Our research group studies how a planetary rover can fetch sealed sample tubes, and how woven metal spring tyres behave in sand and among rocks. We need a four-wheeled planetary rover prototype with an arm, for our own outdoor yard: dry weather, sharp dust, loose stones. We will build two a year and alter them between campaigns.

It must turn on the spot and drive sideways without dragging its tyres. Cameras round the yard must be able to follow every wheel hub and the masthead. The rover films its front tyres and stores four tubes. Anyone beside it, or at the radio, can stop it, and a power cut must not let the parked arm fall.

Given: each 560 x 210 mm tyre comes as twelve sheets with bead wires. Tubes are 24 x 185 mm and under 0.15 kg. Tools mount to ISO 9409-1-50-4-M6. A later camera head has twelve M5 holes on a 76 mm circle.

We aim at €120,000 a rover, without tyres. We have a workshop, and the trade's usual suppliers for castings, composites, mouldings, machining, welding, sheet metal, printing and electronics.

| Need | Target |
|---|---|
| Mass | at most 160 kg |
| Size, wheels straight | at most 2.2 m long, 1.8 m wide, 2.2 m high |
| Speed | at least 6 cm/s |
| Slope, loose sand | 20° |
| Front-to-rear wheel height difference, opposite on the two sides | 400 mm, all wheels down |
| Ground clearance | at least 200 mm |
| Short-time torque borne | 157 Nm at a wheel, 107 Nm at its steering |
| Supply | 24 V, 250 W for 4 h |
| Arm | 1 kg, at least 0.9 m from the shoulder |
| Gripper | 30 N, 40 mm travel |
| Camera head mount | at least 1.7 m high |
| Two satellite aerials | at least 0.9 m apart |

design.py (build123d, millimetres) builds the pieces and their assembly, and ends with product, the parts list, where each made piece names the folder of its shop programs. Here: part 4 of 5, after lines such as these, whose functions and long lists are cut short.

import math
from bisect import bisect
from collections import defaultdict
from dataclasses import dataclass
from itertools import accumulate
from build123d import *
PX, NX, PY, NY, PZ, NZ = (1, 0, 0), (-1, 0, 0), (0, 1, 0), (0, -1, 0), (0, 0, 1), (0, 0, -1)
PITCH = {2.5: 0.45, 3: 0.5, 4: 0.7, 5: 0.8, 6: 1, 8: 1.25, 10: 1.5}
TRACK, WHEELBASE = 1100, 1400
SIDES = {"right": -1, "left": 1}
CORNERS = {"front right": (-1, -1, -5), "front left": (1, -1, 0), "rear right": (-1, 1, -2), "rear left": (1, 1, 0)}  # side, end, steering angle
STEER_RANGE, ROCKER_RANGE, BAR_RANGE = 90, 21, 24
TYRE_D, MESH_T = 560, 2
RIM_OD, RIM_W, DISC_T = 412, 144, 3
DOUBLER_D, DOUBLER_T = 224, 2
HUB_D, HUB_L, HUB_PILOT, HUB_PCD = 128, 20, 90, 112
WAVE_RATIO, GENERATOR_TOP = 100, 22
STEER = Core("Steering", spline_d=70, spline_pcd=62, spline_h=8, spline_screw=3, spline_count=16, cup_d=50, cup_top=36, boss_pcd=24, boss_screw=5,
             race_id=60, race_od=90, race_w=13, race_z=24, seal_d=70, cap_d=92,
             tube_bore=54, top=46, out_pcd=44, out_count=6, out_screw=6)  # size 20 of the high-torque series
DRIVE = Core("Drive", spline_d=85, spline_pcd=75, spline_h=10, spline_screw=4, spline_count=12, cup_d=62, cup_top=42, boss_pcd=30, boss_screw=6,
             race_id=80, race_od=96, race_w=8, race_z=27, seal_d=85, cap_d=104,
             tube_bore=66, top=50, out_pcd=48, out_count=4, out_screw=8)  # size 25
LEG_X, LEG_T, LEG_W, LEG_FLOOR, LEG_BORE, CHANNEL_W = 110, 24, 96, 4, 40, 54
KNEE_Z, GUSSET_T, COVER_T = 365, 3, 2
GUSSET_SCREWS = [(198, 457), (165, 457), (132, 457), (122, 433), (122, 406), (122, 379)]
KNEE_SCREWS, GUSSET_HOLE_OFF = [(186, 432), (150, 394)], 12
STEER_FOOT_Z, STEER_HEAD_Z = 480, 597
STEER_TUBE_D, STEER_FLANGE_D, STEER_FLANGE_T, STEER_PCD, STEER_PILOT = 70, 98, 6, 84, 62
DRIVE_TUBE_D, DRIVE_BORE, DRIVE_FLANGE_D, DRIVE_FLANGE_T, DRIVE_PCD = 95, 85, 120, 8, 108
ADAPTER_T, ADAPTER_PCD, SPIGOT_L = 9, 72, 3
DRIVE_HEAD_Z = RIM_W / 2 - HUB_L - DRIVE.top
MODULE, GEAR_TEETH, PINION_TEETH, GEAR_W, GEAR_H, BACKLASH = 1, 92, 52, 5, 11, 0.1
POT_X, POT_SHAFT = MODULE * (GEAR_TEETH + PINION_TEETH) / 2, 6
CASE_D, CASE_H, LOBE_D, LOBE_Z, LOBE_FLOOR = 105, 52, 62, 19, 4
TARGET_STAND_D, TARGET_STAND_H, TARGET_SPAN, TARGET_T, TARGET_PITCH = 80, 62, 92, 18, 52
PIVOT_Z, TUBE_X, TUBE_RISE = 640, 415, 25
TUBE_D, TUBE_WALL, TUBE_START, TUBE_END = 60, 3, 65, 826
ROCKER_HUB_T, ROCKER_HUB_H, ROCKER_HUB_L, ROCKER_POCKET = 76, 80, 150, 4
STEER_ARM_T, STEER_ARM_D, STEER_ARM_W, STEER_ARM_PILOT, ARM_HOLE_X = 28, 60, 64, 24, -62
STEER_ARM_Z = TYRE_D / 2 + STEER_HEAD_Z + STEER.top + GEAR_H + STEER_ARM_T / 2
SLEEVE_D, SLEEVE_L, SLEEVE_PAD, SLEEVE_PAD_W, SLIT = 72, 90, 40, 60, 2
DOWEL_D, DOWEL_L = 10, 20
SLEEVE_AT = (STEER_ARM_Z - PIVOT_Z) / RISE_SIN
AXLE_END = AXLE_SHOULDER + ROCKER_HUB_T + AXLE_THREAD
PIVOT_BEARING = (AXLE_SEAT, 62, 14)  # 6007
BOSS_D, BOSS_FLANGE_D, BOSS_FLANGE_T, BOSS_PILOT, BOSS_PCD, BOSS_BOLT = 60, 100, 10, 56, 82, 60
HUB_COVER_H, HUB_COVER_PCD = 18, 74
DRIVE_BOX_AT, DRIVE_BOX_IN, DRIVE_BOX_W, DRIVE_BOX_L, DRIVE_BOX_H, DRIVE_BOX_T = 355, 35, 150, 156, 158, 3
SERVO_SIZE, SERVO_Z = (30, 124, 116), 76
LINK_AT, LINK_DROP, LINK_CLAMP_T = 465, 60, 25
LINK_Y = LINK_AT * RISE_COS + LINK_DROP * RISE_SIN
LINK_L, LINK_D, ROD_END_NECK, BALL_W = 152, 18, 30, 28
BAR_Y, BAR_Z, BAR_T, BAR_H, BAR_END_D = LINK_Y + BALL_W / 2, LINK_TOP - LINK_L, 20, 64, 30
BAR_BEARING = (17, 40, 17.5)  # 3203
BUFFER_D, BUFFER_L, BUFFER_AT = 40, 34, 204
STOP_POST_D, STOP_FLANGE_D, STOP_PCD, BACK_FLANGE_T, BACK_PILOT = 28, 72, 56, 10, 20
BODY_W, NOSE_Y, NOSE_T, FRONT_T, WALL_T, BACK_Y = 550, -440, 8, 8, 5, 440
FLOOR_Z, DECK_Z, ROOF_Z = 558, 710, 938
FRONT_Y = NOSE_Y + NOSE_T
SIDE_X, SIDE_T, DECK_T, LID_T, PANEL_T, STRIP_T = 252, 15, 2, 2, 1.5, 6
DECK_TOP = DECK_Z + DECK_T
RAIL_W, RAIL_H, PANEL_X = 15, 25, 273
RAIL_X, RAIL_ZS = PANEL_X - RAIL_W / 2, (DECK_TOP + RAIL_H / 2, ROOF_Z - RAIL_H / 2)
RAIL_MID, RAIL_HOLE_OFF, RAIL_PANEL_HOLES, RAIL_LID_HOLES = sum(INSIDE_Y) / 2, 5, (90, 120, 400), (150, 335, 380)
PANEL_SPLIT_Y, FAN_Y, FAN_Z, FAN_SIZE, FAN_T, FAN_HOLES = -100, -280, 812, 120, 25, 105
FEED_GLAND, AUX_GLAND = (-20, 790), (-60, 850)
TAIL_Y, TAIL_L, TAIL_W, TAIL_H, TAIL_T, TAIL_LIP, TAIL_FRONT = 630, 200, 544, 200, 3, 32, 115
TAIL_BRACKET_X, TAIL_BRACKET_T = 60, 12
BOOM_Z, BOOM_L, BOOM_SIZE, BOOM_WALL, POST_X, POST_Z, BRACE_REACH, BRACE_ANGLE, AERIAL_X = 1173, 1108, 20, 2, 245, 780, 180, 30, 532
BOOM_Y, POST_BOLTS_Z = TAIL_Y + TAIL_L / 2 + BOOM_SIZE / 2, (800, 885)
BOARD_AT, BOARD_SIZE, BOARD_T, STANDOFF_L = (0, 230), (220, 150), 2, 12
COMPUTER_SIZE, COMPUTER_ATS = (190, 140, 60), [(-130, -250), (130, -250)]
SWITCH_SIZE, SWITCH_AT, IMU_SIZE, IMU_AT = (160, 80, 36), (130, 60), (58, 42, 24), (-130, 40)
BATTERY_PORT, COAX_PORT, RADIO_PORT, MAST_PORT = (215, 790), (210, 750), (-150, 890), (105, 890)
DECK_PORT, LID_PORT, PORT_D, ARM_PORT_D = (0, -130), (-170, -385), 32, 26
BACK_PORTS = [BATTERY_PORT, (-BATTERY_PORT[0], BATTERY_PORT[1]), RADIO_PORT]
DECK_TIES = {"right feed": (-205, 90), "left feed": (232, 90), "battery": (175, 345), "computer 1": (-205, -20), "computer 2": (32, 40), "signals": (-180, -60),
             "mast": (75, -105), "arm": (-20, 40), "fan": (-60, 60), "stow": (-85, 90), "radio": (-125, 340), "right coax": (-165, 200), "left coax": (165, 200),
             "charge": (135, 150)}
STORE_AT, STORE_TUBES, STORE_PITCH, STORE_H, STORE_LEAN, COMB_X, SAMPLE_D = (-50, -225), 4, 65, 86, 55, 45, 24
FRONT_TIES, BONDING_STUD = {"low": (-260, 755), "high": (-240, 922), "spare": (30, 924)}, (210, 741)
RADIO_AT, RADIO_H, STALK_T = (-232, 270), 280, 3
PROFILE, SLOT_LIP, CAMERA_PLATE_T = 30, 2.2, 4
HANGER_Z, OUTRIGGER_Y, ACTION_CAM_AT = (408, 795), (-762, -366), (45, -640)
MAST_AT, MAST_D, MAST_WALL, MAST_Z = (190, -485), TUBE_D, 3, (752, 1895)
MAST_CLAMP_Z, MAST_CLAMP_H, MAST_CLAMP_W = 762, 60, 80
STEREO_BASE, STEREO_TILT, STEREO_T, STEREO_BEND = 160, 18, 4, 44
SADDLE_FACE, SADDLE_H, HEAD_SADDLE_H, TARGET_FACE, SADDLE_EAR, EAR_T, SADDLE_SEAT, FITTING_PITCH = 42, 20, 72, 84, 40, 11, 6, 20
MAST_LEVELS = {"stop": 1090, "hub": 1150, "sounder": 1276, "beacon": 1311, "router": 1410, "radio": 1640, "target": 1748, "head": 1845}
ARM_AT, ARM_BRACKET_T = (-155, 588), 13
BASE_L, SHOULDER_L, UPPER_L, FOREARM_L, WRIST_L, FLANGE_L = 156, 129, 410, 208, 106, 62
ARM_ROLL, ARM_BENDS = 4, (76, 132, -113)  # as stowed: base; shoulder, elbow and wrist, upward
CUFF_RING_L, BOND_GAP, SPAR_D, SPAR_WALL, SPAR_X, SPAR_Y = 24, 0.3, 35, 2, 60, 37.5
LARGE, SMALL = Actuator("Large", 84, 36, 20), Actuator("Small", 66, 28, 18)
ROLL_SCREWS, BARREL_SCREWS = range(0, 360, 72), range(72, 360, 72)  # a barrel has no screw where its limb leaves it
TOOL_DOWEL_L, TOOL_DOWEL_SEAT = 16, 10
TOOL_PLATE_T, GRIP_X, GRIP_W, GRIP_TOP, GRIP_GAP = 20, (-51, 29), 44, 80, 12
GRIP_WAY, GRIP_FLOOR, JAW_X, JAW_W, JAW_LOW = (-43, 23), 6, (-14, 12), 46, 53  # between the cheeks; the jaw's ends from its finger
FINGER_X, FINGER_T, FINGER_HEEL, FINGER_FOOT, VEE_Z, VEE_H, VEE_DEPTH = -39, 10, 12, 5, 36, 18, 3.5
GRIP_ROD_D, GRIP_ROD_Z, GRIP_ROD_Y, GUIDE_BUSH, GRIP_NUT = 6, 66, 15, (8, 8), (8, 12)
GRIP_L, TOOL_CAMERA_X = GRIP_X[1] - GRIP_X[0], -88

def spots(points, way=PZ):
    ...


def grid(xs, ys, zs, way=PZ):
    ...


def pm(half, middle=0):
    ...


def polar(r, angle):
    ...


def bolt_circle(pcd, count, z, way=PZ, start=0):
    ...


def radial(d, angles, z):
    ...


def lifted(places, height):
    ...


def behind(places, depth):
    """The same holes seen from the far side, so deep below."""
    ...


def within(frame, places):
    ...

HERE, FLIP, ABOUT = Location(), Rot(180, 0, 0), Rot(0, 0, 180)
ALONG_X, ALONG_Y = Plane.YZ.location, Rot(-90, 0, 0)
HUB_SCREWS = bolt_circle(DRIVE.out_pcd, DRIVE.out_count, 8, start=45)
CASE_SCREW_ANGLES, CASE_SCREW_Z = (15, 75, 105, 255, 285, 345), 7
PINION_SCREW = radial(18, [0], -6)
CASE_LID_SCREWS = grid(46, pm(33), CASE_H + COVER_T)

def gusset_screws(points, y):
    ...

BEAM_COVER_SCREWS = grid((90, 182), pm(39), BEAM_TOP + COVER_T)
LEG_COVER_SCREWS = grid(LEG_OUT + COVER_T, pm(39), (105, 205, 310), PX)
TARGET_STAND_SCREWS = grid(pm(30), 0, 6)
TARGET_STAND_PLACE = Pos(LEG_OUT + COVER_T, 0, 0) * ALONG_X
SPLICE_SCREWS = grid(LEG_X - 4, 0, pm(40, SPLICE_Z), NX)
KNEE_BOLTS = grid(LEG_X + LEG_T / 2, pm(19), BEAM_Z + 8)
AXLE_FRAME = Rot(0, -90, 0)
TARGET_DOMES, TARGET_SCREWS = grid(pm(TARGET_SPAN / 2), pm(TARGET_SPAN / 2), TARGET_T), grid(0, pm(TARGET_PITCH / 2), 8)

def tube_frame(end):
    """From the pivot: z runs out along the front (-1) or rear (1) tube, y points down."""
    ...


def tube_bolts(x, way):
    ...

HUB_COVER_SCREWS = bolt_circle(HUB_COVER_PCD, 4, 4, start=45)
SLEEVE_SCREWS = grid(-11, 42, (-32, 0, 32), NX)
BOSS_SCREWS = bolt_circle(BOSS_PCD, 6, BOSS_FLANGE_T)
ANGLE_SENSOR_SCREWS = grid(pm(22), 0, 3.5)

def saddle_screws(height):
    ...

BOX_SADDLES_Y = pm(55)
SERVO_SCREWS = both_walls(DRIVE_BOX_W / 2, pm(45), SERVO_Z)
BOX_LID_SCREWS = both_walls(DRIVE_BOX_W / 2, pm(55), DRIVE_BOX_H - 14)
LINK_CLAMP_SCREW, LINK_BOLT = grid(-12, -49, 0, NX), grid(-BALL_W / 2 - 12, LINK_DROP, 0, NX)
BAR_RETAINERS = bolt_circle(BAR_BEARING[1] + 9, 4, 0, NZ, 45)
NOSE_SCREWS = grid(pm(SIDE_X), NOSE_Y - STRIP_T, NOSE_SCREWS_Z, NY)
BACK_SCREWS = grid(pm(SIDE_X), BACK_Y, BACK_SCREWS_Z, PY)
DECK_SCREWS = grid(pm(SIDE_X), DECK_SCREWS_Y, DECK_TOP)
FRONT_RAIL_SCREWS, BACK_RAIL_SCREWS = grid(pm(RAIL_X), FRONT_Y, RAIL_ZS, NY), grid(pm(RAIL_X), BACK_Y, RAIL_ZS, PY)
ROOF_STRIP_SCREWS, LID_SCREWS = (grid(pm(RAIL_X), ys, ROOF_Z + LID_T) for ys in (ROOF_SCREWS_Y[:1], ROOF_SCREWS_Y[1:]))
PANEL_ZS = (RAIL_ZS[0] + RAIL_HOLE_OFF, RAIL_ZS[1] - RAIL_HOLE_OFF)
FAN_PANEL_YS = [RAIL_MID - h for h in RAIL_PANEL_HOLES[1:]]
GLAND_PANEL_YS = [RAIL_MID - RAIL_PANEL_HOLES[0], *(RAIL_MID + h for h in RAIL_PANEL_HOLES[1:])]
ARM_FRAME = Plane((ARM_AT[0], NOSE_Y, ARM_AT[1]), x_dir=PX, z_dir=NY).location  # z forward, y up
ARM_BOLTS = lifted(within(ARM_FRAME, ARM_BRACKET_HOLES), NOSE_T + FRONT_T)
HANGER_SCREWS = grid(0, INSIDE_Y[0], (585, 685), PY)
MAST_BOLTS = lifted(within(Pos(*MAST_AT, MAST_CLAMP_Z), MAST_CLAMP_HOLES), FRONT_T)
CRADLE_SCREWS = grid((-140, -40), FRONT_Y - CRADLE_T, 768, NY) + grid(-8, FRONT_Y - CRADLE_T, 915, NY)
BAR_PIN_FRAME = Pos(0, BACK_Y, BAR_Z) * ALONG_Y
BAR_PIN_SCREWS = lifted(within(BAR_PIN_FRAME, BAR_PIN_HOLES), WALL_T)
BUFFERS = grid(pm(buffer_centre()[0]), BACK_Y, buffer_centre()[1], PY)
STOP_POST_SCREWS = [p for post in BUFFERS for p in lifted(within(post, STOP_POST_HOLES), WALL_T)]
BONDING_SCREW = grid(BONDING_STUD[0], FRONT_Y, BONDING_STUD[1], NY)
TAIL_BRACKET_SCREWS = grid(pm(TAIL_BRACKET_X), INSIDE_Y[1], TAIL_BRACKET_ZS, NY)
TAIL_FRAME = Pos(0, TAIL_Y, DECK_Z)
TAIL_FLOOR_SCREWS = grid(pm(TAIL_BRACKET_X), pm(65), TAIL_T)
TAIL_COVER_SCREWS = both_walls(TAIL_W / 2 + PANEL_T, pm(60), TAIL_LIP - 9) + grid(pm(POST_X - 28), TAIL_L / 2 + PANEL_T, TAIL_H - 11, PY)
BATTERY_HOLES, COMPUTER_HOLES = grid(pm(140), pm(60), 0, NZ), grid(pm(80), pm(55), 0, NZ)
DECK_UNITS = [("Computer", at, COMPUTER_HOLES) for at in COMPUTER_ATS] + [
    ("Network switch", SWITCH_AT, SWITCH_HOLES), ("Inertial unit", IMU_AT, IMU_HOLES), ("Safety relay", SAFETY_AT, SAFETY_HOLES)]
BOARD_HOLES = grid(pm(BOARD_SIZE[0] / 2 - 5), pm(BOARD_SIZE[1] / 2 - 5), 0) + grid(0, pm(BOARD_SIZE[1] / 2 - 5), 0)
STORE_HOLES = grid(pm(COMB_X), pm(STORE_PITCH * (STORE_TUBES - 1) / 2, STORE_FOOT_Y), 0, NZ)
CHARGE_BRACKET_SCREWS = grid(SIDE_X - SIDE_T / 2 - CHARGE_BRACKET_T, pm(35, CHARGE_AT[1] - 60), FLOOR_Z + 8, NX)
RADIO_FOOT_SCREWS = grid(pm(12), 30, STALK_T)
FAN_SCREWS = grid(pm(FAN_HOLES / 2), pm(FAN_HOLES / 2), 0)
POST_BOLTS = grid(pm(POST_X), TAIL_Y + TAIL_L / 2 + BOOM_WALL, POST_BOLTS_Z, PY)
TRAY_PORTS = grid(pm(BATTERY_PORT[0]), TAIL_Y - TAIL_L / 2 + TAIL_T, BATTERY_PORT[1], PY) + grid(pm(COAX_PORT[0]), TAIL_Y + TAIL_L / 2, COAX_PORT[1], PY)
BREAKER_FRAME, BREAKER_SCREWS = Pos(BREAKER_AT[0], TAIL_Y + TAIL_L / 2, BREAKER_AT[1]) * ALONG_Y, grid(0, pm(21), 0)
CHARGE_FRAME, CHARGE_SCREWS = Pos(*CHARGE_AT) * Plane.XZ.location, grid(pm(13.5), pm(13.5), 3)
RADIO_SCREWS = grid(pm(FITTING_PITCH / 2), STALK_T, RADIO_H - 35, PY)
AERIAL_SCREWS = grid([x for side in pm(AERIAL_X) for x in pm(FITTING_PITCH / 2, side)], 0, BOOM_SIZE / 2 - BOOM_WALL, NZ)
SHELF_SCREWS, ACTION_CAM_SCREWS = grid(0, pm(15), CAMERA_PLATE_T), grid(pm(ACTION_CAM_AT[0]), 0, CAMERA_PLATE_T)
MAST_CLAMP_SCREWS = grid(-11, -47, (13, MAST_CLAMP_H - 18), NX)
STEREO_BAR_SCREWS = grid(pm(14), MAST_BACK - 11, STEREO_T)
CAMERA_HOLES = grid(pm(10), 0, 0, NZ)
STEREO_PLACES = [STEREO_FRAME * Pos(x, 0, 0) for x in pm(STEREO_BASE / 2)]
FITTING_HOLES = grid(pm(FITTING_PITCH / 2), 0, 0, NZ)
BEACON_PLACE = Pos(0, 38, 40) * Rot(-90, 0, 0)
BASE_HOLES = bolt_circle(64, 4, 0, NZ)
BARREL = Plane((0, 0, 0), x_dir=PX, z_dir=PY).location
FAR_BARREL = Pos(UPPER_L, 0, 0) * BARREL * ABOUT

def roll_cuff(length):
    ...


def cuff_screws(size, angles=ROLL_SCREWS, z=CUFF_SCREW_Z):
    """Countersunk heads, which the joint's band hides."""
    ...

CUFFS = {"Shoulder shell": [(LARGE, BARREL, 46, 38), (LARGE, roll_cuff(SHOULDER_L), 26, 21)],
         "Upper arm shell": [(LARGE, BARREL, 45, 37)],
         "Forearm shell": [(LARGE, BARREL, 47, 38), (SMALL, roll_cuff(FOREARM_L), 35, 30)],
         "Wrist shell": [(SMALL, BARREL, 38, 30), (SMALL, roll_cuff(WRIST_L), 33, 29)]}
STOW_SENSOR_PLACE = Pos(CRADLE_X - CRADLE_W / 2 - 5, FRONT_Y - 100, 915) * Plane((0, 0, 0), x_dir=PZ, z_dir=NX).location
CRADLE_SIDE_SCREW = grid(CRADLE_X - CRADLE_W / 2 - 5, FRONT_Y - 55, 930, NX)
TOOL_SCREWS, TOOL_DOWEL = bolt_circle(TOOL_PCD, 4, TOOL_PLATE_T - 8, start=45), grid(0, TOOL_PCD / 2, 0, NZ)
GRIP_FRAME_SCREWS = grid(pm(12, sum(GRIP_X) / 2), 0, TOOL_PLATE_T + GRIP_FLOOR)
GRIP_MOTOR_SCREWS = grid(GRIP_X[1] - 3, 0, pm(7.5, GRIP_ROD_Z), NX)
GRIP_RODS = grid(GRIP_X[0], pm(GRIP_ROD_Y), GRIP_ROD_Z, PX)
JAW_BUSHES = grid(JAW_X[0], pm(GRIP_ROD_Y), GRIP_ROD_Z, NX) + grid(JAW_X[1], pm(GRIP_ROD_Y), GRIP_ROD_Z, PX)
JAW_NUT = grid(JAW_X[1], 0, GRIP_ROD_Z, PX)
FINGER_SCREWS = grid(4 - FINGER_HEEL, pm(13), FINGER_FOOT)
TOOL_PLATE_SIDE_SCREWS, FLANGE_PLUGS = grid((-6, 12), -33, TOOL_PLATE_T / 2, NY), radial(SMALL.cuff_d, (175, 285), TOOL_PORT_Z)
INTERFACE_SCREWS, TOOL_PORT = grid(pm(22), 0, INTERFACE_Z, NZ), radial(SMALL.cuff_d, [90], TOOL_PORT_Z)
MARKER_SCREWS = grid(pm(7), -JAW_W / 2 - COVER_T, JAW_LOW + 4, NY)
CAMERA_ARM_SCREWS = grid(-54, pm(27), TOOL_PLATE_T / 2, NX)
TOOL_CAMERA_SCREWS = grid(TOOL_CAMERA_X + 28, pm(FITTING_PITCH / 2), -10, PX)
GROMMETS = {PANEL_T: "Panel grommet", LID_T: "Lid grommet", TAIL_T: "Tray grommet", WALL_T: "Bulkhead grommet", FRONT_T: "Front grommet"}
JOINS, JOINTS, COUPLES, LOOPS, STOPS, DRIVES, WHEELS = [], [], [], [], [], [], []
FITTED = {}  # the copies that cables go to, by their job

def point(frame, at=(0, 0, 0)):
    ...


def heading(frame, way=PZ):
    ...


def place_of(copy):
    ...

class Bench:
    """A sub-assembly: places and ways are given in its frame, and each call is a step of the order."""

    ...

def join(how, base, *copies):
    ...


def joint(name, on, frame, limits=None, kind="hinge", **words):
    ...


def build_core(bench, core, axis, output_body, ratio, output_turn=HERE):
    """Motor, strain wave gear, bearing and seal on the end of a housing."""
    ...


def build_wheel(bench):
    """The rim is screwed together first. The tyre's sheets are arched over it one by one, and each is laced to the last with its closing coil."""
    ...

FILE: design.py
def build_target(face):
    target = face.put("Tracking target")
    face.screws(4.2, 19, TARGET_SCREWS, "Tapping screw")
    join("glue", target, *face.each("Target dome", TARGET_DOMES))


def build_corner(rover, name, tube):
    side, end, angle = CORNERS[name]
    rocker, leg_body, steer, wheel = f"{name.split()[1]} rocker", f"{name} leg", f"{name} steering", f"{name} wheel"
    centre = (side * TRACK / 2, end * WHEELBASE / 2)
    corner = rover.aside(name, Pos(*centre, TYRE_D / 2) * Rot(0, 0, angle + 90 * (1 - side)), leg_body)
    FITTED[f"{name} leg"] = corner.put("Leg")
    FITTED[f"{name} beam"] = corner.put("Top beam")
    corner.screws(8, 20, KNEE_BOLTS)
    corner.put("Knee cover", way=PX)
    for y, way in ((-LEG_W / 2, NY), (LEG_W / 2 + GUSSET_T, PY)):
        corner.put("Gusset", Pos(0, y, 0) * Plane.XZ.location, way)
    corner.screws(6, 16, gusset_screws(GUSSET_SCREWS, LEG_W / 2 + GUSSET_T))
    corner.screws(2.9, 9.5, gusset_screws(KNEE_SCREWS, LEG_W / 2 + GUSSET_T), "Tapping screw")

    axle = corner.at(AXLE_FRAME)
    axle.put("Drive adapter", Pos(0, 0, -LEG_X))
    axle.screws(6, 25, bolt_circle(ADAPTER_PCD, 4, ADAPTER_T + SPIGOT_L - LEG_X, start=45))
    axle.put("Drive housing", Pos(0, 0, ADAPTER_T - LEG_X))
    axle.screws(5, 16, bolt_circle(DRIVE_PCD, 8, ADAPTER_T + DRIVE_FLANGE_T - LEG_X, start=22.5))
    joint(steer, rocker, corner.frame * Pos(0, 0, STEER_HEAD_Z + STEER.race_z), pm(STEER_RANGE, -angle), moves=leg_body)
    joint(wheel, leg_body, axle.frame * Pos(0, 0, DRIVE_HEAD_Z + DRIVE.race_z))
    DRIVES.append({"joint": wheel, "by": build_core(axle.at(Pos(0, 0, DRIVE_HEAD_Z)), DRIVE, wheel, wheel, -WAVE_RATIO), "rated": 67, "peak": 157, "speed": 15, "brake": True})

    corner.put("Steering housing", Pos(0, 0, STEER_FOOT_Z))
    corner.screws(5, 16, bolt_circle(STEER_PCD, 12, STEER_FOOT_Z + STEER_FLANGE_T, start=15))
    head = corner.at(Pos(0, 0, STEER_HEAD_Z))
    DRIVES.append({"joint": steer, "by": build_core(head, STEER, steer, rocker, WAVE_RATIO, Rot(0, 0, -angle)), "rated": 52, "peak": 107, "speed": 15, "brake": True})
    FITTED[f"{name} open leg"] = corner.put("Splice cover", way=NX, travel=25)
    corner.screws(3, 8, SPLICE_SCREWS, "Button screw")
    corner.put("Leg cover", way=PX)
    corner.put("Beam cover", way=PX, travel=160)
    corner.screws(3, 8, LEG_COVER_SCREWS + BEAM_COVER_SCREWS, "Button screw")

    case = FITTED[f"{name} case"] = head.put("Sensor case")
    head.screws(3, 8, radial(CASE_D - 1, CASE_SCREW_ANGLES, CASE_SCREW_Z), "Button screw")
    gear, sensor = head.put("Sensor gear", Pos(0, 0, STEER.top) * Rot(0, 0, -angle), body=rocker), f"{name} sensor"
    lobe = head.at(Pos(POT_X, 0, LOBE_Z))
    FITTED[sensor], _ = lobe.step([lobe.copy("Potentiometer"), lobe.copy("Potentiometer shaft", Pos(0, 0, -6), sensor)], NZ, 50)
    lobe.put("Bush nut", Pos(0, 0, LOBE_FLOOR))
    hub = head.at(Pos(POT_X, 0, STEER.top) * Rot(0, 0, (angle * GEAR_TEETH % 360 - 180) / PINION_TEETH), sensor)
    pinion = hub.put("Sensor pinion")
    hub.each("Set screw", PINION_SCREW, 32)
    joint(sensor, leg_body, lobe.frame)
    COUPLES.append({"follows": sensor, "drive": steer, "ratio": GEAR_TEETH / PINION_TEETH, "between": [pinion, gear]})
    head.put("Sensor lid", Pos(0, 0, CASE_H))
    head.screws(2.9, 9.5, CASE_LID_SCREWS, "Tapping screw")

    along = Pos(side * TUBE_X, 0, PIVOT_Z) * tube_frame(end)
    sleeve_place = along * Pos(0, 0, SLEEVE_AT) * Rot(0, 90 * (1 - side * end), 0)
    weldment = rover.aside(f"{name} arm", body=rocker)
    sleeve = weldment.put("Clamp sleeve", sleeve_place)
    arm_place = Pos(*centre, STEER_ARM_Z) * Plane((0, 0, 0), x_dir=(side, 0, 0), z_dir=(0, 0, -side * end)).location
    FITTED[f"{name} arm"] = weldment.put("Steering arm", arm_place, (side, 0, 0))
    join("weld", sleeve, FITTED[f"{name} arm"])  # TIG, in a jig; then bored and slit
    corner.mount(weldment, PZ, 40)
    head.at(Rot(0, 0, -angle), rocker).screws(6, 50, bolt_circle(STEER.out_pcd, STEER.out_count, STEER.top + GEAR_H + STEER_ARM_T, start=30))

    rim = axle.at(body=wheel)
    rim.put("Wheel hub", Pos(0, 0, RIM_W / 2 - HUB_L))
    rim.screws(8, 16, within(Pos(0, 0, RIM_W / 2 - HUB_L), HUB_SCREWS))
    tyre = rim.aside("tyre")
    WHEELS.append([wheel, *build_wheel(tyre)])
    rim.mount(tyre, PZ, 200)
    rim.put("Disc doubler", Pos(0, 0, RIM_W / 2 + DISC_T))
    rim.screws(5, 16, bolt_circle(HUB_PCD, 12, RIM_W / 2 + DISC_T + DOUBLER_T))

    stand = corner.at(TARGET_STAND_PLACE)
    stand.put("Target stand")
    stand.screws(4, 16, TARGET_STAND_SCREWS)
    build_target(stand.at(Pos(0, 0, TARGET_STAND_H)))

    tip = rover.at(along, rocker)
    tip.mount(corner, PZ, 200)
    rover.at(sleeve_place, rocker).screws(6, 22, SLEEVE_SCREWS)
    join("clamp", tube, sleeve)
    join("press", sleeve, *tip.each("Sleeve dowel", grid(0, DOWEL_L - SLEEVE_D / 2, SLEEVE_AT, NY), DOWEL_L + 5))
    FITTED[f"{name} cap"] = tip.put("Tube cap", Pos(0, 0, TUBE_END))
    join("glue", tube, FITTED[f"{name} cap"])


def build_saddle(bench, tube, name, turn, fit=None, kind="Tube", height=SADDLE_H, face=SADDLE_FACE):
    """Screws a fitting to its saddle, and straps that to the mast."""
    clamp = bench.at(Pos(0, 0, MAST_LEVELS[name]) * Rot(0, 0, turn))
    half = clamp.aside(name)
    saddle = half.put(f"{kind} saddle")
    if fit:
        fit(half.at(Plane((0, -face, 0), x_dir=PX, z_dir=NY).location))
    clamp.mount(half, NY, 60)
    join("clamp", tube, saddle, clamp.put(f"{kind} strap", ABOUT, PY, 33))
    clamp.screws(4.2, 22, within(ABOUT, saddle_screws(height)), "Tapping screw")


def build_rocker(rover, name, side, axle):
    body = f"{name} rocker"
    outward = Plane((0, 0, 0), x_dir=PY, z_dir=(side, 0, 0)).location
    rocker = rover.aside(body, Pos(side * TUBE_X, 0, PIVOT_Z), body)
    hub = FITTED[f"{name} hub"] = rocker.put("Rocker hub", HERE if side > 0 else ABOUT)
    pivot, half = rocker.at(outward), ROCKER_HUB_T / 2
    join("press", hub, pivot.bearing("Pivot", Pos(0, 0, -half), "chassis", body, NZ)[1])
    pivot.put("Bearing spacer", Pos(0, 0, PIVOT_BEARING[2] - half), body="chassis")
    join("press", hub, pivot.bearing("Pivot", Pos(0, 0, half - PIVOT_BEARING[2]), "chassis", body)[1])
    for end, which in ((-1, "front"), (1, "rear")):
        FITTED[f"{which} {name} tube"] = rocker.at(tube_frame(end)).put("Rocker tube", travel=100)
        join("clamp", FITTED[f"{which} {name} tube"], hub)
    rocker.screws(8, 80, tube_bolts(side * (half - ROCKER_POCKET), (side, 0, 0)))
    rocker.each("Lock nut M8", tube_bolts(-side * (half - ROCKER_POCKET), (-side, 0, 0)))
    rear, tube = rocker.at(tube_frame(1)), FITTED[f"rear {name} tube"]
    join("clamp", tube, rear.put("Link clamp", Pos(0, 0, LINK_AT), travel=400))
    rear.screws(6, 25, within(Pos(0, 0, LINK_AT), LINK_CLAMP_SCREW))

    FITTED[f"{name} tie mount"], = rear.each("Tie mount", [Plane((-side * 26, -ROCKER_HUB_H / 2, 70), x_dir=PX, z_dir=NY).location])
    join("glue", hub, FITTED[f"{name} tie mount"])

    floor = Plane((-side * DRIVE_BOX_IN, -SADDLE_FACE, DRIVE_BOX_AT), x_dir=(side, 0, 0), z_dir=NY).location
    box = rear.aside("drive box", floor)
    FITTED[f"{name} box"] = box.put("Drive box")
    saddles = [Pos(DRIVE_BOX_IN, y, -SADDLE_FACE) * Rot(-90, 0, 0) for y in BOX_SADDLES_Y]
    join("clamp", tube, *box.each("Tube saddle", saddles, way=PY))
    box.screws(4, 16, grid(pm(FITTING_PITCH / 2, DRIVE_BOX_IN), BOX_SADDLES_Y, -SADDLE_SEAT, NZ))
    box.each("Lock nut M4", grid(pm(FITTING_PITCH / 2, DRIVE_BOX_IN), BOX_SADDLES_Y, DRIVE_BOX_T))
    for which, turn in (("rear", HERE), ("front", ABOUT)):
        FITTED[f"{which} {name} servo"] = box.put("Servo drive", turn * Pos(DRIVE_BOX_W / 2 - DRIVE_BOX_T, 0, SERVO_Z), travel=160)
    box.screws(4, 10, SERVO_SCREWS, "Button screw")
    lid = box.aside("lid")
    join("press", lid.put("Drive box lid"), *lid.each("Clinch nut", behind(BOX_LID_SCREWS, DRIVE_BOX_T + LID_T)))
    box.mount(lid, PZ, 40)
    box.screws(4, 8, BOX_LID_SCREWS, "Button screw")
    rear.mount(box, NY, 60)
    join("clamp", tube, *rear.at(floor).each("Tube strap", [p * ABOUT for p in saddles], 40, NY))
    rear.at(floor).screws(4.2, 22, [s for p in saddles for s in within(p * ABOUT, saddle_screws(SADDLE_H))], "Tapping screw")

    rover.mount(rocker, (side, 0, 0), 120)
    end = rover.at(Pos(0, 0, PIVOT_Z) * outward)
    end.put("Axle lock nut", Pos(0, 0, TUBE_X + half))
    plug = end.put("Magnet plug", Pos(0, 0, AXLE_END))
    join("glue", axle, plug)
    join("glue", plug, end.put("Magnet", Pos(0, 0, AXLE_END)))
    cover = end.at(Pos(0, 0, TUBE_X + half), body)
    cover.put("Hub cover")
    cover.screws(4, 12, HUB_COVER_SCREWS)
    FITTED[f"{name} angle"] = cover.put("Rocker angle sensor", Pos(0, 0, HUB_COVER_H))
    cover.screws(2.9, 9.5, lifted(ANGLE_SENSOR_SCREWS, HUB_COVER_H), "Tapping screw")
    joint(body, "chassis", rocker.frame * ALONG_X, pm(ROCKER_RANGE))


def build_differential(rover):
    pivot = rover.at(BAR_PIN_FRAME)
    pivot.put("Bar pin")
    rover.screws(6, 16, BAR_PIN_SCREWS)
    posts = rover.each("Stop post", BUFFERS)
    rover.screws(6, 16, STOP_POST_SCREWS)
    buffers = rover.each("Stop buffer", lifted(BUFFERS, BACK_FLANGE_T), BUFFER_L + 5)
    for post, buffer in zip(posts, buffers):
        join("press", post, buffer)
    beam = rover.aside("differential", Pos(0, BAR_Y, BAR_Z) * ALONG_Y, "differential")
    bar = beam.put("Differential bar")
    join("glue", bar, beam.bearing("Bar", HERE, "chassis", "differential", NZ)[1])  # retaining compound takes up the play
    beam.each("Retaining washer", BAR_RETAINERS)
    beam.screws(4, 8, lifted(BAR_RETAINERS, 1), "Button screw")
    rover.mount(beam, PY, 60)
    rover.each("Thick washer M10", grid(0, BAR_Y + BAR_BEARING[2], BAR_Z, PY))
    rover.screws(10, 16, grid(0, BAR_Y + BAR_BEARING[2] + 4, BAR_Z, PY))
    joint("differential", "chassis", beam.frame, pm(BAR_RANGE), holds_by="load")  # the ground under the wheels sets it
    STOPS.extend({"joint": "differential", "at": at, "between": [bar, buffer]} for at, buffer in zip(pm(-BAR_RANGE), buffers))
    for name, side in SIDES.items():
        body, rocker = f"{name} link", f"{name} rocker"
        link = rover.aside(body, Pos(side * TUBE_X, LINK_Y, BAR_Z), body)
        link.put("Link rod", Pos(0, 0, ROD_END_NECK))
        for eye, held in ((link.at(Rot(0, 0, 90)), "differential"), (link.at(Pos(0, 0, LINK_L) * FLIP), rocker)):
            eye.put("Thin nut M10", Pos(0, 0, ROD_END_NECK - 5), NZ)
            eye.step([eye.copy("Rod end"), eye.copy("Rod end ball", body=held)], NZ, 40)
        rover.mount(link, NZ, 60)
        rover.at(Pos(side * TUBE_X, 0, PIVOT_Z) * tube_frame(1) * Pos(0, 0, LINK_AT), rocker).screws(8, 50, LINK_BOLT)
        rover.at(body="differential").screws(8, 45, grid(side * TUBE_X, LINK_Y - BALL_W / 2, BAR_Z, NY))
        joint(body, rocker, link.frame * Pos(0, 0, LINK_L), {"tilt": pm(30), "lean": pm(30), "turn": pm(10)}, "ball")
        LOOPS.append({"between": [body, "differential"], "type": "ball", "at": point(link.frame), "axis": PY})

def build_chassis(rover):
    axle = rover.put("Pivot axle", Pos(0, 0, PIVOT_Z) * ALONG_X)
    for name, side in SIDES.items():
        flank = rover.aside(f"{name} flank")
        flank.put("Side plate", Pos(side * SIDE_X, 0, 0))
        face = flank.at(Plane((side * (SIDE_X + SIDE_T / 2), 0, PIVOT_Z), x_dir=PY, z_dir=(side, 0, 0)).location)
        face.put("Axle boss")
        face.screws(6, 25, BOSS_SCREWS)
        rover.mount(flank, (side, 0, 0), 230)
    cross_bolts = grid(pm(SIDE_X + SIDE_T / 2 + BOSS_BOLT), 0, PIVOT_Z + BOSS_D / 2 - 2)
    rover.screws(8, 70, cross_bolts)
    rover.each("Lock nut M8", behind(cross_bolts, BOSS_D - 4))
    bulkhead = rover.put("Front bulkhead", way=NY)  # its clearance holes follow the side plates where the axle has set them
    rover.put("Nose plate", way=NY)
    rover.put("Nose gusset", way=NY)
    rover.put("Corner strip", Pos(SIDE_X, NOSE_Y, 0), NY)
    rover.screws(8, 35, NOSE_SCREWS)
    rover.put("Rear bulkhead", way=PY)
    rover.screws(8, 20, BACK_SCREWS)
    for name, (x, z) in FRONT_TIES.items():
        FITTED[f"{name} tie mount"] = rover.put("White tie mount", Pos(x, FRONT_Y, z) * Plane.XZ.location, NY, 20)
        join("glue", bulkhead, FITTED[f"{name} tie mount"])
    rover.put("Charge bracket", way=NZ)
    rover.screws(5, 12, CHARGE_BRACKET_SCREWS, "Button screw")
    rover.at(CHARGE_FRAME).put("Charge socket", travel=220)
    rover.at(CHARGE_FRAME).screws(3, 6, CHARGE_SCREWS, "Button screw")

    deck = rover.aside("deck")
    plate = deck.put("Deck")
    join("press", plate, *deck.each("Standoff", within(Pos(*BOARD_AT, DECK_Z), BOARD_HOLES), way=NZ))
    join("snap", plate, deck.put(GROMMETS[DECK_T], Pos(*DECK_PORT, DECK_TOP)))
    for piece, at, holes in DECK_UNITS:
        deck.put(piece, Pos(*at, DECK_TOP))
        deck.screws(4, 8, within(Pos(*at, DECK_Z), holes), "Button screw")
    board = deck.at(Pos(*BOARD_AT, DECK_Z + STANDOFF_L))
    board.put("Power board")
    board.screws(3, 8, lifted(BOARD_HOLES, BOARD_T), "Button screw")
    rover.mount(deck, PZ, 260)
    rover.screws(5, 12, DECK_SCREWS, "Button screw")
    rover.each("Washer M6", BONDING_SCREW)
    rover.screws(6, 20, lifted(BONDING_SCREW, 1.6))
    rover.each("Lock nut M6", behind(BONDING_SCREW, FRONT_T))
    for z, turn in zip(RAIL_ZS, (FLIP, HERE)):
        rover.step([rover.copy("Box rail", Pos(x, RAIL_MID, z) * turn) for x in pm(RAIL_X)], PZ, 240)
    rover.screws(5, 16, FRONT_RAIL_SCREWS + BACK_RAIL_SCREWS, "Button screw")
    join("snap", "Front bulkhead-1", *rover.each(GROMMETS[FRONT_T], grid(MAST_PORT[0], FRONT_Y, MAST_PORT[1], NY)))
    join("press", "Front bulkhead-1", *rover.each("Nose bush", behind([ARM_FRAME], NOSE_T + FRONT_T)))
    join("snap", "Rear bulkhead-1", *rover.each(GROMMETS[WALL_T], spots([(x, BACK_Y, z) for x, z in BACK_PORTS], PY)))

    for name, side in SIDES.items():
        out, face = (side, 0, 0), side * (PANEL_X + PANEL_T)
        vent = Plane((face, FAN_Y, FAN_Z), x_dir=PY, z_dir=out).location
        panel = rover.aside(f"{name} fan panel")
        sheet = panel.put("Fan panel", Pos(side * (PANEL_X + PANEL_T / 2), 0, 0))
        join("press", sheet, *panel.each("Clinch nut", behind(within(vent, FAN_SCREWS), PANEL_T)))
        stack = FAN_T if side < 0 else 0  # air goes in on the right and out on the left
        if stack:
            panel.at(vent).put("Fan")
        panel.at(vent).put("Fan guard", Pos(0, 0, stack))
        panel.at(vent).screws(4, 10 + stack, lifted(FAN_SCREWS, stack + 2), "Button screw")
        rover.mount(panel, out, 40)
        sheet = rover.put("Gland panel", Pos(side * (PANEL_X + PANEL_T / 2), 0, 0), out)
        join("snap", sheet, *rover.each(GROMMETS[PANEL_T], spots([(face, *at) for at in (FEED_GLAND, AUX_GLAND)], out)))
        rover.screws(4, 10, grid(face, FAN_PANEL_YS + GLAND_PANEL_YS, PANEL_ZS, out), "Button screw")
    return axle


def build_tail(rover):
    rover.each("Tail bracket", [Pos(x, 0, 0) for x in pm(TAIL_BRACKET_X)], 80, PY)
    rover.screws(6, 20, TAIL_BRACKET_SCREWS)
    tail = rover.at(TAIL_FRAME)
    pan = tail.aside("battery tray")
    tray = pan.put("Battery tray")
    join("press", tray, *pan.each("Clinch nut", behind(TAIL_COVER_SCREWS, PANEL_T + TAIL_T)))
    tail.mount(pan, PY, 220)
    tail.screws(5, 12, TAIL_FLOOR_SCREWS, "Button screw")
    join("snap", tray, *rover.each(GROMMETS[TAIL_T], TRAY_PORTS))
    breaker = rover.at(BREAKER_FRAME)
    breaker.step([breaker.copy("Main breaker"), breaker.copy("Breaker handle")], NZ, 40)
    breaker.approach((0, -120, 0))
    breaker.screws(3, 8, BREAKER_SCREWS, "Button screw")
    gantry = rover.aside("aerial gantry", Pos(0, BOOM_Y, 0))
    boom = gantry.put("Aerial boom", Pos(0, 0, BOOM_Z))
    foot = BOOM_Z - BOOM_SIZE / 2 - BRACE_REACH * math.tan(math.radians(BRACE_ANGLE))
    for x, turn in zip(pm(POST_X), (ABOUT, HERE)):  # TIG
        post = gantry.put("Boom post", Pos(x, 0, 0), NZ)
        brace = gantry.put("Boom brace", turn * Pos(POST_X + BOOM_SIZE / 2, 0, foot) * Rot(90, 0, BRACE_ANGLE), PY)
        join("weld", boom, post, brace)
        join("weld", post, brace)
    gantry.each("Ground plane", [Pos(x, 0, BOOM_Z + BOOM_SIZE / 2) for x in pm(AERIAL_X)])
    gantry.each("Satellite aerial", [Pos(x, 0, BOOM_Z + BOOM_SIZE / 2 + 2) for x in pm(AERIAL_X)])
    gantry.screws(4, 12, within(Pos(0, 0, BOOM_Z), AERIAL_SCREWS))
    gantry.approach((0, 0, -BOOM_SIZE))
    rover.mount(gantry, PY, 60)
    rover.screws(6, 16, POST_BOLTS)
    rover.approach((0, BOOM_SIZE, 0))
    rover.each("Lock nut M6", behind(POST_BOLTS, BOOM_WALL + TAIL_T))
    tail.put("Battery", Pos(0, 0, TAIL_T), travel=220)
    tail.screws(6, 12, BATTERY_HOLES)


def build_camera_boom(rover):
    boom, half, hanger_y = rover.aside("camera boom"), PROFILE / 2, NOSE_Y - PROFILE / 2
    boom.put("Camera outrigger", Pos(0, OUTRIGGER_Y[0], HANGER_Z[0] - half) * ALONG_Y)
    top_nuts = (*pm(15, ACTION_CAM_AT[1]), *pm(half + 19, hanger_y))
    for y in top_nuts:
        boom.put("Slot nut", Pos(0, y, HANGER_Z[0]) * Rot(0, 0, 90), PY, 320)
    hanger = boom.aside("hanger")
    hanger.put("Camera hanger", Pos(0, hanger_y, HANGER_Z[0]))
    side_nuts = grid(0, hanger_y - half, HANGER_Z[0] + 19, NY) + grid(0, NOSE_Y, HANGER_Z[0] + 19, PY)
    boom.mount(hanger, PZ, 30)
    for place in side_nuts + lifted(HANGER_SCREWS, -NOSE_T - FRONT_T):
        boom.put("Slot nut", Plane(place.position, x_dir=PZ, z_dir=heading(place)).location, PZ, 400)
    for turn in pm(90):
        bracket = boom.at(Pos(0, hanger_y, HANGER_Z[0]) * Rot(0, 0, turn) * Pos(half, 0, 0))
        bracket.put("Corner bracket", way=PX, travel=30)
        bracket.screws(6, 12, grid(19, 0, 4) + grid(4, 0, 19, PX), "Button screw")
    shelf = boom.at(Pos(0, ACTION_CAM_AT[1], HANGER_Z[0]))
    shelf.put("Camera plate")
    shelf.screws(6, 12, SHELF_SCREWS, "Button screw")
    shelf.each("Action camera", [turn * Pos(ACTION_CAM_AT[0], 0, 0) for turn in (HERE, ABOUT)], 40, NZ)
    shelf.each("Tripod screw", ACTION_CAM_SCREWS)
    rover.mount(boom, NY, 120)
    rover.each("Washer M6", HANGER_SCREWS)
    rover.approach((0, 80, 0), (0, 0, -320))
    rover.screws(6, 25, lifted(HANGER_SCREWS, 1.6))
    rover.approach((0, 80, 0), (0, 0, -320))


def build_mast(rover):
    mast = rover.aside("mast", Pos(*MAST_AT, 0))
    foot = mast.at(Pos(0, 0, MAST_CLAMP_Z))
    clamp = foot.put("Mast clamp")
    stereo = foot.at(Pos(0, 0, MAST_CLAMP_H))
    stereo.put("Stereo bar")
    stereo.screws(5, 12, STEREO_BAR_SCREWS, "Button screw")
    for place in STEREO_PLACES:
        stereo.at(place).put("Stereo camera")
        stereo.at(place).screws(3, 8, lifted(CAMERA_HOLES, STEREO_T), "Button screw")
        stereo.at(place).each("Lens", grid(0, -8, 21, NY))
    tube = mast.put("Mast", Pos(0, 0, MAST_Z[0]), travel=160)
    foot.screws(6, 22, MAST_CLAMP_SCREWS)
    join("clamp", tube, clamp)
    join("press", tube, mast.put("Mast foot cap", Pos(0, 0, MAST_Z[0]), NZ))
    join("glue", tube, mast.put("Mast flange", Pos(0, 0, MAST_Z[1])))

    def plain(piece):
        def fit(face):
            face.put(piece)
            face.screws(4, 12, lifted(FITTING_HOLES, SADDLE_SEAT))
        return fit

    def stop_station(face):
        face.step([face.copy("Stop box"), face.copy("Stop collar", Pos(0, 0, 50)), face.copy("Stop button", Pos(0, 0, 60))])
        face.screws(4, 12, lifted(FITTING_HOLES, SADDLE_SEAT))

    def beacon(face):
        lamp = face.aside("lamp")
        bracket = lamp.put("Beacon bracket")
        join("press", bracket, *lamp.each("Insert", FITTING_HOLES))
        lamp.at(BEACON_PLACE).put("Beacon")
        lamp.at(BEACON_PLACE).screws(4, 12, lifted(FITTING_HOLES, 6))
        face.mount(lamp, PZ, 30)
        face.screws(4, 12, lifted(FITTING_HOLES, SADDLE_SEAT))

    build_saddle(mast, tube, "head", 8, None, "Head", HEAD_SADDLE_H)
    build_saddle(mast, tube, "target", 8, build_target, "Target", HEAD_SADDLE_H, TARGET_FACE)
    for name, turn, fit in (("radio", 180, plain("Access point")), ("beacon", 12, beacon), ("router", 180, plain("Router")),
                            ("sounder", 90, plain("Sounder")), ("hub", 75, plain("Service hub")), ("stop", -10, stop_station)):
        build_saddle(mast, tube, name, turn, fit)
    rover.mount(mast, NY, 300)
    rover.screws(8, 20, MAST_BOLTS)
    rover.approach((0, 0, 300))


def build_tool_flange(bench):
    flange = bench.put("Tool flange")
    bench.put("Tool interface", way=NZ)
    bench.screws(3, 20, INTERFACE_SCREWS, "Button screw")
    join("glue", flange, bench.put("Wrist ring"))
    join("press", flange, *bench.each("Tool bush", TOOL_PORT), *bench.each("Flange plug", FLANGE_PLUGS))


def build_link(bench, piece):
    """Bonds the cuff rings into a shell with epoxy, in a jig, and the upper arm's halves onto their spar."""
    def shell_with_rings(half):
        shell = half.put(piece, way=NX, travel=UPPER_L / 2)
        for size, frame, *_ in CUFFS[piece]:
            join("glue", shell, half.at(frame).put(f"{size.name} cuff ring", way=NZ, travel=15))
        return shell

    near = shell_with_rings(bench)
    if piece == "Upper arm shell":
        spar = bench.put("Upper arm spar", Pos(SPAR_X, SPAR_Y, 0) * ALONG_X, PX, UPPER_L / 2)
        join("glue", spar, near, shell_with_rings(bench.at(Pos(UPPER_L, 0, 0) * Rot(0, 180, 0))))


def build_gripper(tool):
    hand, adapter = tool.body, tool.aside("adapter")
    join("press", adapter.put("Tool plate"), *adapter.each("Tool dowel", lifted(TOOL_DOWEL, -TOOL_DOWEL_SEAT)))
    tool.mount(adapter, PZ, 80)
    tool.screws(6, 20, TOOL_SCREWS)
    frame = tool.put("Gripper frame")
    tool.screws(5, 16, GRIP_FRAME_SCREWS, "Button screw")
    tool.screws(3, 6, TOOL_PLATE_SIDE_SCREWS, "Button screw")
    jaw_place = Pos(GRIP_WAY[0] - JAW_X[0] + GRIP_GAP, 0, 0)
    carriage, slide = tool.aside("carriage", jaw_place, "jaw"), tool.at(jaw_place, "jaw")
    jaw = carriage.put("Gripper jaw")
    join("press", jaw, *carriage.each("Guide bush", JAW_BUSHES))
    nut, = carriage.each("Gripper nut", JAW_NUT)
    join("glue", jaw, nut)  # retaining compound
    tool.mount(carriage, PZ, 40)
    join("press", frame, *tool.each("Guide rod", GRIP_RODS, GRIP_L + 5))
    spindle = Plane((GRIP_X[1], 0, GRIP_ROD_Z), x_dir=PZ, z_dir=NX).location
    motor, screw = tool.step([tool.copy("Gripper motor", spindle), tool.copy("Gripper screw", spindle, "gripper")], PX, 70)
    tool.screws(2.5, 6, GRIP_MOTOR_SCREWS)
    tool.approach((0, 40, 0))
    for finger in (tool.at(Pos(FINGER_X, 0, GRIP_TOP)), slide.at(Pos(0, 0, GRIP_TOP) * ABOUT)):
        finger.put("Gripper finger")
        finger.screws(3, 10, FINGER_SCREWS, "Button screw")
    slide.put("Marker plate", way=NY, travel=15)
    slide.screws(3, 8, MARKER_SCREWS, "Button screw")
    eye = tool.aside("camera")
    eye.put("Camera arm")
    eye.put("Tool camera", Pos(TOOL_CAMERA_X, 0, 0), NX)
    eye.screws(4, 12, TOOL_CAMERA_SCREWS)
    eye.put("Tool lens", Pos(TOOL_CAMERA_X, 0, 28))
    tool.mount(eye, NX, 40)
    FITTED["tool"] = tool.screws(4, 12, CAMERA_ARM_SCREWS)[0]

    stroke, lead = (-GRIP_GAP, GRIP_WAY[1] - JAW_X[1] - jaw_place.position.X), PITCH[5] / 360
    joint("gripper", hand, tool.frame * spindle, [v / lead for v in stroke])
    joint("jaw", hand, tool.frame * jaw_place * Pos(0, 0, GRIP_ROD_Z) * ALONG_X, stroke, "slide")
    COUPLES.append({"follows": "jaw", "drive": "gripper", "ratio": lead, "between": [nut, screw]})
    STOPS.extend({"joint": "jaw", "at": at, "between": [jaw, frame]} for at in stroke)
    DRIVES.append({"joint": "gripper", "by": [motor, screw], "rated": 0.05, "peak": 0.15, "speed": 3600})


def arm_frames():
    """Frames of the five shells and of the last joint, in the stowed pose."""
    root = Pos(ARM_AT[0], NOSE_Y - ARM_BRACKET_T - BASE_L, ARM_AT[1]) * Rot(0, ARM_ROLL, 0)
    level, upper, fore, hand = (Vector(0, -polar(1, a)[0], polar(1, a)[1]) for a in accumulate((0, *ARM_BENDS)))
    shoulder = level * SHOULDER_L
    elbow = shoulder + upper * UPPER_L
    wrist = elbow + fore * (FOREARM_L + WRIST_L)
    shells = ((shoulder, -level, NX), (shoulder, upper, PX), (elbow, fore, NX), (wrist, -fore, NX), (wrist, hand, PX))
    return [root * Plane(at, x_dir=along, z_dir=along.cross(Vector(barrel))).location for at, along, barrel in shells] + [
        root * Plane(wrist + hand * WRIST_L, x_dir=PX, z_dir=hand).location]


def build_arm(rover):
    arm = rover.aside("arm")
    base = arm.at(ARM_FRAME)
    base.put("Arm bracket")
    base.put("Arm base", Pos(0, 0, ARM_BRACKET_T))
    base.put("Arm controller", Pos(0, 0, ARM_BRACKET_T + 8), travel=160)
    base.screws(6, 25, lifted(BASE_HOLES, -7))
    shoulder, upper, fore, wrist, hand, flange = arm_frames()
    chain = [  # joint, actuator, cuff of the case, cuff of the output, next shell and its place, range from straight, angle as drawn
        ("arm base", LARGE, ARM_FRAME * Pos(0, 0, ARM_BRACKET_T + BASE_L) * FLIP, shoulder * roll_cuff(SHOULDER_L), "Shoulder shell", shoulder, 170, -ARM_ROLL),
        ("arm shoulder", LARGE, shoulder * BARREL, upper * BARREL, "Upper arm shell", upper, 128, -ARM_BENDS[0]),
        ("arm elbow", LARGE, upper * FAR_BARREL, fore * BARREL, "Forearm shell", fore, 147, ARM_BENDS[1]),
        ("wrist roll", SMALL, fore * roll_cuff(FOREARM_L), wrist * roll_cuff(WRIST_L), "Wrist shell", wrist, 170, 0),
        ("wrist pitch", SMALL, wrist * BARREL, hand * BARREL, "Wrist shell", hand, 120, -ARM_BENDS[2]),
        ("tool roll", SMALL, hand * roll_cuff(WRIST_L), flange, "Tool flange", flange, 170, 0)]
    before = "chassis"
    for (name, size, seat, cuff, shell, place, limit, drawn), angles in zip(chain, [ROLL_SCREWS, BARREL_SCREWS, BARREL_SCREWS, ROLL_SCREWS, BARREL_SCREWS, ROLL_SCREWS]):
        by = arm.step([arm.copy(f"{size.name} actuator case", seat * FLIP, before), arm.copy(f"{size.name} actuator output", cuff, name)], heading(cuff), 45)
        arm.at(seat, before).screws(4, 10, cuff_screws(size, angles), "Shell screw")
        link = arm.aside(f"{name} link", place, name)
        build_tool_flange(link) if shell == "Tool flange" else build_link(link, shell)
        arm.mount(link, heading(cuff), 30)
        FITTED[name] = (*by, "@" + link.name)
        arm.at(cuff, name).screws(4, 10, cuff_screws(size, angles), "Shell screw")
        arm.at(cuff, name).put(f"{size.name} joint band", way=NX, travel=size.cuff_d + 10)
        joint(name, before, cuff, pm(limit, -drawn))
        DRIVES.append({"joint": name, "by": by, **(dict(rated=32, peak=74, speed=50) if size is LARGE else dict(rated=13, peak=34, speed=60))})
        before = name
    build_gripper(arm.at(flange * Pos(0, 0, FLANGE_L), before))
    rover.mount(arm, (0, -0.9, 0.4), 15)  # the wrist comes over the cradle's lip
    rover.approach((0, -200, 0))
    rover.screws(8, 25, ARM_BOLTS)


def close_up(rover):
    top, strip = ROOF_Z + LID_T, rover.put("Roof strip", travel=20)
    rover.approach((0, 200, 0), (0, 0, 300))
    join("snap", strip, rover.put(GROMMETS[LID_T], Pos(*LID_PORT, top)))
    FITTED["open body"] = rover.screws(4, 10, ROOF_STRIP_SCREWS, "Button screw")[0]  # the body is wired at this step
    lid = rover.aside("lid")
    lid.put("Box lid")
    lid.put("Tube store", Pos(*STORE_AT, top))
    lid.screws(4.2, 13, within(Pos(*STORE_AT, ROOF_Z), STORE_HOLES), "Tapping screw")
    stalk = lid.at(Pos(*RADIO_AT, top))
    stalk.put("Receiver stalk")
    stalk.screws(4, 12, RADIO_FOOT_SCREWS)
    stalk.each("Lock nut M4", behind(RADIO_FOOT_SCREWS, STALK_T + LID_T))
    stalk.put("Stop receiver", Pos(0, 0, RADIO_H - 35) * Plane.XZ.location, NY)
    stalk.screws(4, 10, RADIO_SCREWS, "Button screw")
    rover.mount(lid, PZ, 110)
    rover.approach((0, 20, 0), (900, 0, 0))
    rover.screws(4, 10, LID_SCREWS, "Button screw")
    rover.put("Battery cover", TAIL_FRAME, travel=210)
    rover.approach((0, -20, 0), (0, 0, 320))
    rover.screws(4, 8, within(TAIL_FRAME, TAIL_COVER_SCREWS), "Button screw")


def build_rover():
    rover = Bench("")
    axle = build_chassis(rover)
    for name, side in SIDES.items():
        build_rocker(rover, name, side, axle)
    build_differential(rover)
    for name in CORNERS:
        build_corner(rover, name, FITTED[f"{name} tube"])
    build_tail(rover)
    rover.put("Wrist cradle", way=NY)
    rover.each("Washer M5", CRADLE_SCREWS)
    rover.screws(5, 16, lifted(CRADLE_SCREWS, 1))
    rover.screws(4.2, 13, CRADLE_SIDE_SCREW, "Tapping screw")
    rover.at(STOW_SENSOR_PLACE).put("Stow sensor", travel=20)
    rover.at(STOW_SENSOR_PLACE).screws(2.9, 13, grid(pm(8), 0, 5), "Tapping screw")
    build_camera_boom(rover)
    build_mast(rover)
    build_arm(rover)
    close_up(rover)
    return rover.steps


# ---------------------------------------------------------------- Wiring
# Rails, all from the 25.6 V battery through the 45 A main breaker beside it; with every drive at its rating they take 41 A:
#   VMOT, through two contactors in series; the second closes once a resistor has charged the drives' capacitors. The safety relay feeds their coils.
#     Each of its two channels runs through the mast's stop button, the radio stop and the charge interlock. It resets from the radio's start button,
#     and only while the mirror contacts show both contactors and the precharge relay open.
#     VRIGHT and VLEFT, 13.6 A, 20 A fuses: two servo drives on each rocker. A drive works one corner: both motors with their brakes,
#       Hall sensors, encoders and thermistors, and the steering potentiometer; the rear one reads the rocker's angle and terminates the CAN bus.
#     VARM, 9 A, 15 A fuse: arm controller, then through the six actuators' slip rings to the tool interface, which drives the gripper and feeds the tool camera.
#     VLIVE, 2 A fuse: beacon, the board's lamp and a computer input, which so show whether the drives really have power.
#   VLOG, 3.7 A, 5 A fuse: two computers (5 V by USB to the stereo cameras, inertial unit and service port) and the switch (PoE to both radios).
#   VAUX, 0.6 A, 2 A fuse: fan, safety relay and coils, sounder, stow sensor and stop receiver.
#   CHARGE, 10 A fuse: from a 29.2 V 8 A charger, by the socket under the nose, to the battery's charge port. A bridge in the plug stops the drives.
# The two action cameras run on their own cells, and have no lead.

HARNESSES = []
CUT_LENGTHS = {  # free lengths from hold to hold
    "front right wheel": [205, 141, 370, 260, 165, 141, 141, 141, 134, 355, 350],
    "front right steering": [260, 230, 190, 141, 141, 141, 134, 340, 340],
    "front right angle": [170, 200, 210, 141, 141, 141, 134, 340],
    "front left wheel": [205, 141, 370, 260, 165, 141, 141, 141, 134, 355, 350],
    "front left steering": [260, 230, 190, 141, 141, 141, 134, 340, 340],
    "front left angle": [170, 200, 210, 141, 141, 141, 134, 340],
    "rear right wheel": [205, 141, 370, 260, 165, 255, 245],
    "rear right steering": [260, 230, 185, 230, 225],
    "rear right angle": [170, 200, 215, 225],
    "rear left wheel": [205, 141, 370, 260, 165, 255, 245],
    "rear left steering": [260, 230, 190, 230, 225],
    "rear left angle": [170, 200, 215, 225],
    "right feed": [215, 370, 220, 185, 235],
    "right jumper": [75],
    "right bus jumper": [95],
    "right rocker angle": [140, 170],
    "right aerial": [175, 335, 200, 190, 500, 405],
    "left feed": [415, 360, 220, 405, 235],
    "left jumper": [75],
    "left bus jumper": [95],
    "left rocker angle": [140, 170],
    "left aerial": [175, 335, 200, 190, 500, 490],
    "battery": [175, 130, 130, 100, 265, 95, 210],
    "charge": [135, 175, 540, 110],
    "safety relay": [205],
    "computer 1 supply": [445, 160],
    "computer 2 supply": [230, 220],
    "computer 1 network": [265],
    "computer 2 network": [165],
    "switch supply": [135],
    "signals": [295, 115],
    "inertial unit": [160],
    "fan": [450, 145],
    "stow sensor": [335, 180, 505, 105],
    "stop receiver": [660, 295],
    "mast": [330, 160, 110, 110, 530, 240, 180, 165, 220, 150, 245, 95, 315],
    "head network": [665, 210, 325, 260],
    "stereo camera 1": [540],
    "stereo camera 2": [640],
    "arm supply": [605, 170, 690, 230],
    "arm network": [690],
    "arm base bus": [110],
    "arm shoulder bus": [155],
    "arm elbow bus": [450],
    "wrist roll bus": [230],
    "wrist pitch bus": [125],
    "tool roll bus": [115],
    "tool bus": [100],
    "tool camera": [150],
    "gripper": [75, 135],
}
# Screened cables: kind, diameter, and cores in pin order, pair by pair. The screen ends on the next pin, at the drive or board only.
MOTOR_CABLE = ("5x0.34 screened robot cable", 6.1, [("U", "brown", 3.2), ("V", "black", 3.2), ("W", "grey", 3.2), ("BRAKE+", "red", 0.2), ("BRAKE-", "blue", 0.2)])
FEEDBACK_CABLE = ("5x2x0.14 screened twisted pair robot cable", 4.7, [(net, colour, 0.1) for net, colour in {
    "5V": "white", "0V": "brown", "A+": "green", "A-": "yellow", "B+": "grey", "B-": "pink", "H1": "blue", "H2": "red", "H3": "black", "NTC": "violet"}.items()])
ANGLE_CABLE = ("3x0.14 screened robot cable", 4, [("5V", "brown", 0.01), ("ANGLE", "black", 0.01), ("0V", "blue", 0.01)])
CAN_CABLE = ("1x2x0.25 screened twisted pair robot cable", 3.3, [("CANH", "yellow", 0.05), ("CANL", "green", 0.05)])
DATA_CABLE = ("2x2x0.08 screened twisted pair robot cable", 3.5, [("TX+", "orange", 0.02), ("TX-", "white", 0.02), ("RX+", "green", 0.02), ("RX-", "grey", 0.02)])
BUS_CABLE = ("2x2x0.08 twisted pair robot cable", 3, DATA_CABLE[2])  # inside the arm, beside direct current only, it needs no screen
CONTROL_CABLE_D = {"2x0.14": 3.5, "3x0.14": 3.5, "4x0.14": 3.9, "8x0.14": 4.9, "12x0.25": 7.4, "2x0.75": 5.6}
SIDE_AMPS, ARM_AMPS, BATTERY_AMPS = 13.6, 9, 41
USB, LAN, COAX = {"kind": "USB cable", "d": 4, "amps": 0.6}, {"kind": "Cat6", "d": 4, "amps": 0.3}, {"kind": "coax", "d": 2.8}
COMPUTER_PORTS = {"supply": ("pluggable 5.08 2", -75), "signals": ("pluggable 3.81 6", -47), "usb 1": ("USB-A", -20), "usb 2": ("USB-A", 0), "usb 3": ("USB-A", 20),
                  "right coax": ("SMA", 38), "left coax": ("SMA", 53), "lan": ("RJ45", 73)}


def socket(copy, by, at, out, row=None, exit=None, **words):
    """An end on a bought unit, given in that unit's coordinates."""
    frame = place_of(copy)
    ways = {word: heading(frame, way) for word, way in dict(out=out, row=row, exit=exit).items() if way}
    return {"on": copy, "by": by, "at": point(frame, at), **ways, **words}


def header(ref, **words):
    return {"board": "Power board-1", "ref": ref, "keyed": "printed label", **words}


def computer_port(number, port):
    by, x = COMPUTER_PORTS[port]
    return socket(f"Computer-{number}", by, (x, COMPUTER_SIZE[1] / 2 + 2, 26), PY, PX, keyed="printed label")


def switch_port(number):
    return socket("Network switch-1", "RJ45", (17 * (number - 4.5), -SWITCH_SIZE[1] / 2 - 2, 22), NY, PX, keyed="any port serves")


def tie(copy, at, along):
    return {"tie": copy, "at": point(place_of(copy), at), "along": heading(place_of(copy), along)}


def tape(copy, at, along):
    return {"by": "tape", "on": copy, "at": list(at), "along": list(along)}


def deck_tie(name, d):
    return tie("Deck-1", (*DECK_TIES[name], DECK_TOP + d / 2 + 0.5), PY)


def pin_to_pin(a, b, wires, first=1):
    return [[net, f"{a}.{first + k}", f"{b}.{k + 1}", size, amps] for k, (net, size, amps) in enumerate(wires)]


def multicore(cable, a, b, first=(1, 1)):
    kind, d, cores = cable
    return {"kind": kind, "d": d, "from": a, "to": b, "cores": [[net, str(first[0] + k), str(first[1] + k), colour, amps] for k, (net, colour, amps) in enumerate(cores)]}


def control_cable(mm2, amps, cores):
    """cores: net and colour, in pin order."""
    size = f"{len(cores)}x{mm2}"
    return f"{size} cable", CONTROL_CABLE_D[size], [(net, colour, amps) for net, colour in cores]


def supply_wires(net, size, amps):
    return [(net, f"{size} red", amps), ("GND", f"{size} black", amps)]


def harness(name, after, ends, holds, runs, cover=None, **conductors):
    lengths, laid_runs = iter(CUT_LENGTHS.get(name, ())), []
    for run in runs:
        via = [word for stop in run[:-1] for word in ([stop, next(lengths, 0)] if isinstance(stop, str) else [list(stop)])]
        laid_runs.append({"via": via + run[-1:], **({"cover": cover} if cover else {})})
    HARNESSES.append({"name": name, "after": after, "ends": ends, "holds": holds, "runs": laid_runs, **conductors})


def loom(name, starts, way, finishes, cover=None, after=None, **conductors):
    """Ends that meet at the first hold of a way of holds and points, and part at the last."""
    holds = {f"hold {k}": stop for k, stop in enumerate(way, 1) if isinstance(stop, dict)}
    (start, *joining), (finish, *leaving) = starts, finishes
    trunk = [start, *[f"hold {k}" if isinstance(stop, dict) else stop for k, stop in enumerate(way, 1)], finish]
    branches = [[end, list(holds)[0]] for end in joining] + [[list(holds)[-1], end] for end in leaving]
    harness(name, after or FITTED["open body"], starts | finishes, holds, [trunk, *branches], cover, **conductors)


def lead(name, a, way, b, conductors, cover=None, after=None):
    """An unbranched harness from end a to end b: a multicore cable, a ready-made one, or wires pin to pin."""
    if isinstance(conductors, list):
        kind = {"wires": pin_to_pin("a", "b", conductors)}
    else:
        kind = {"cables": [multicore(conductors, "a", "b") if isinstance(conductors, tuple) else {**conductors, "from": "a", "to": "b"}]}
    loom(name, {"a": a}, way, {"b": b}, cover, after, **kind)


def servo_socket(name, facing, by, z):
    """A socket in the row at the front (-1) or rear (1) end of a corner's servo drive."""
    servo = FITTED[f"{name} servo"]
    way = facing * round(heading(place_of(servo), PY)[1])
    return socket(servo, by, (-SERVO_SIZE[0] / 2, way * (SERVO_SIZE[1] / 2 + 10), z), (0, way, 0), PZ, fitted_in_place=True, keyed="printed label")
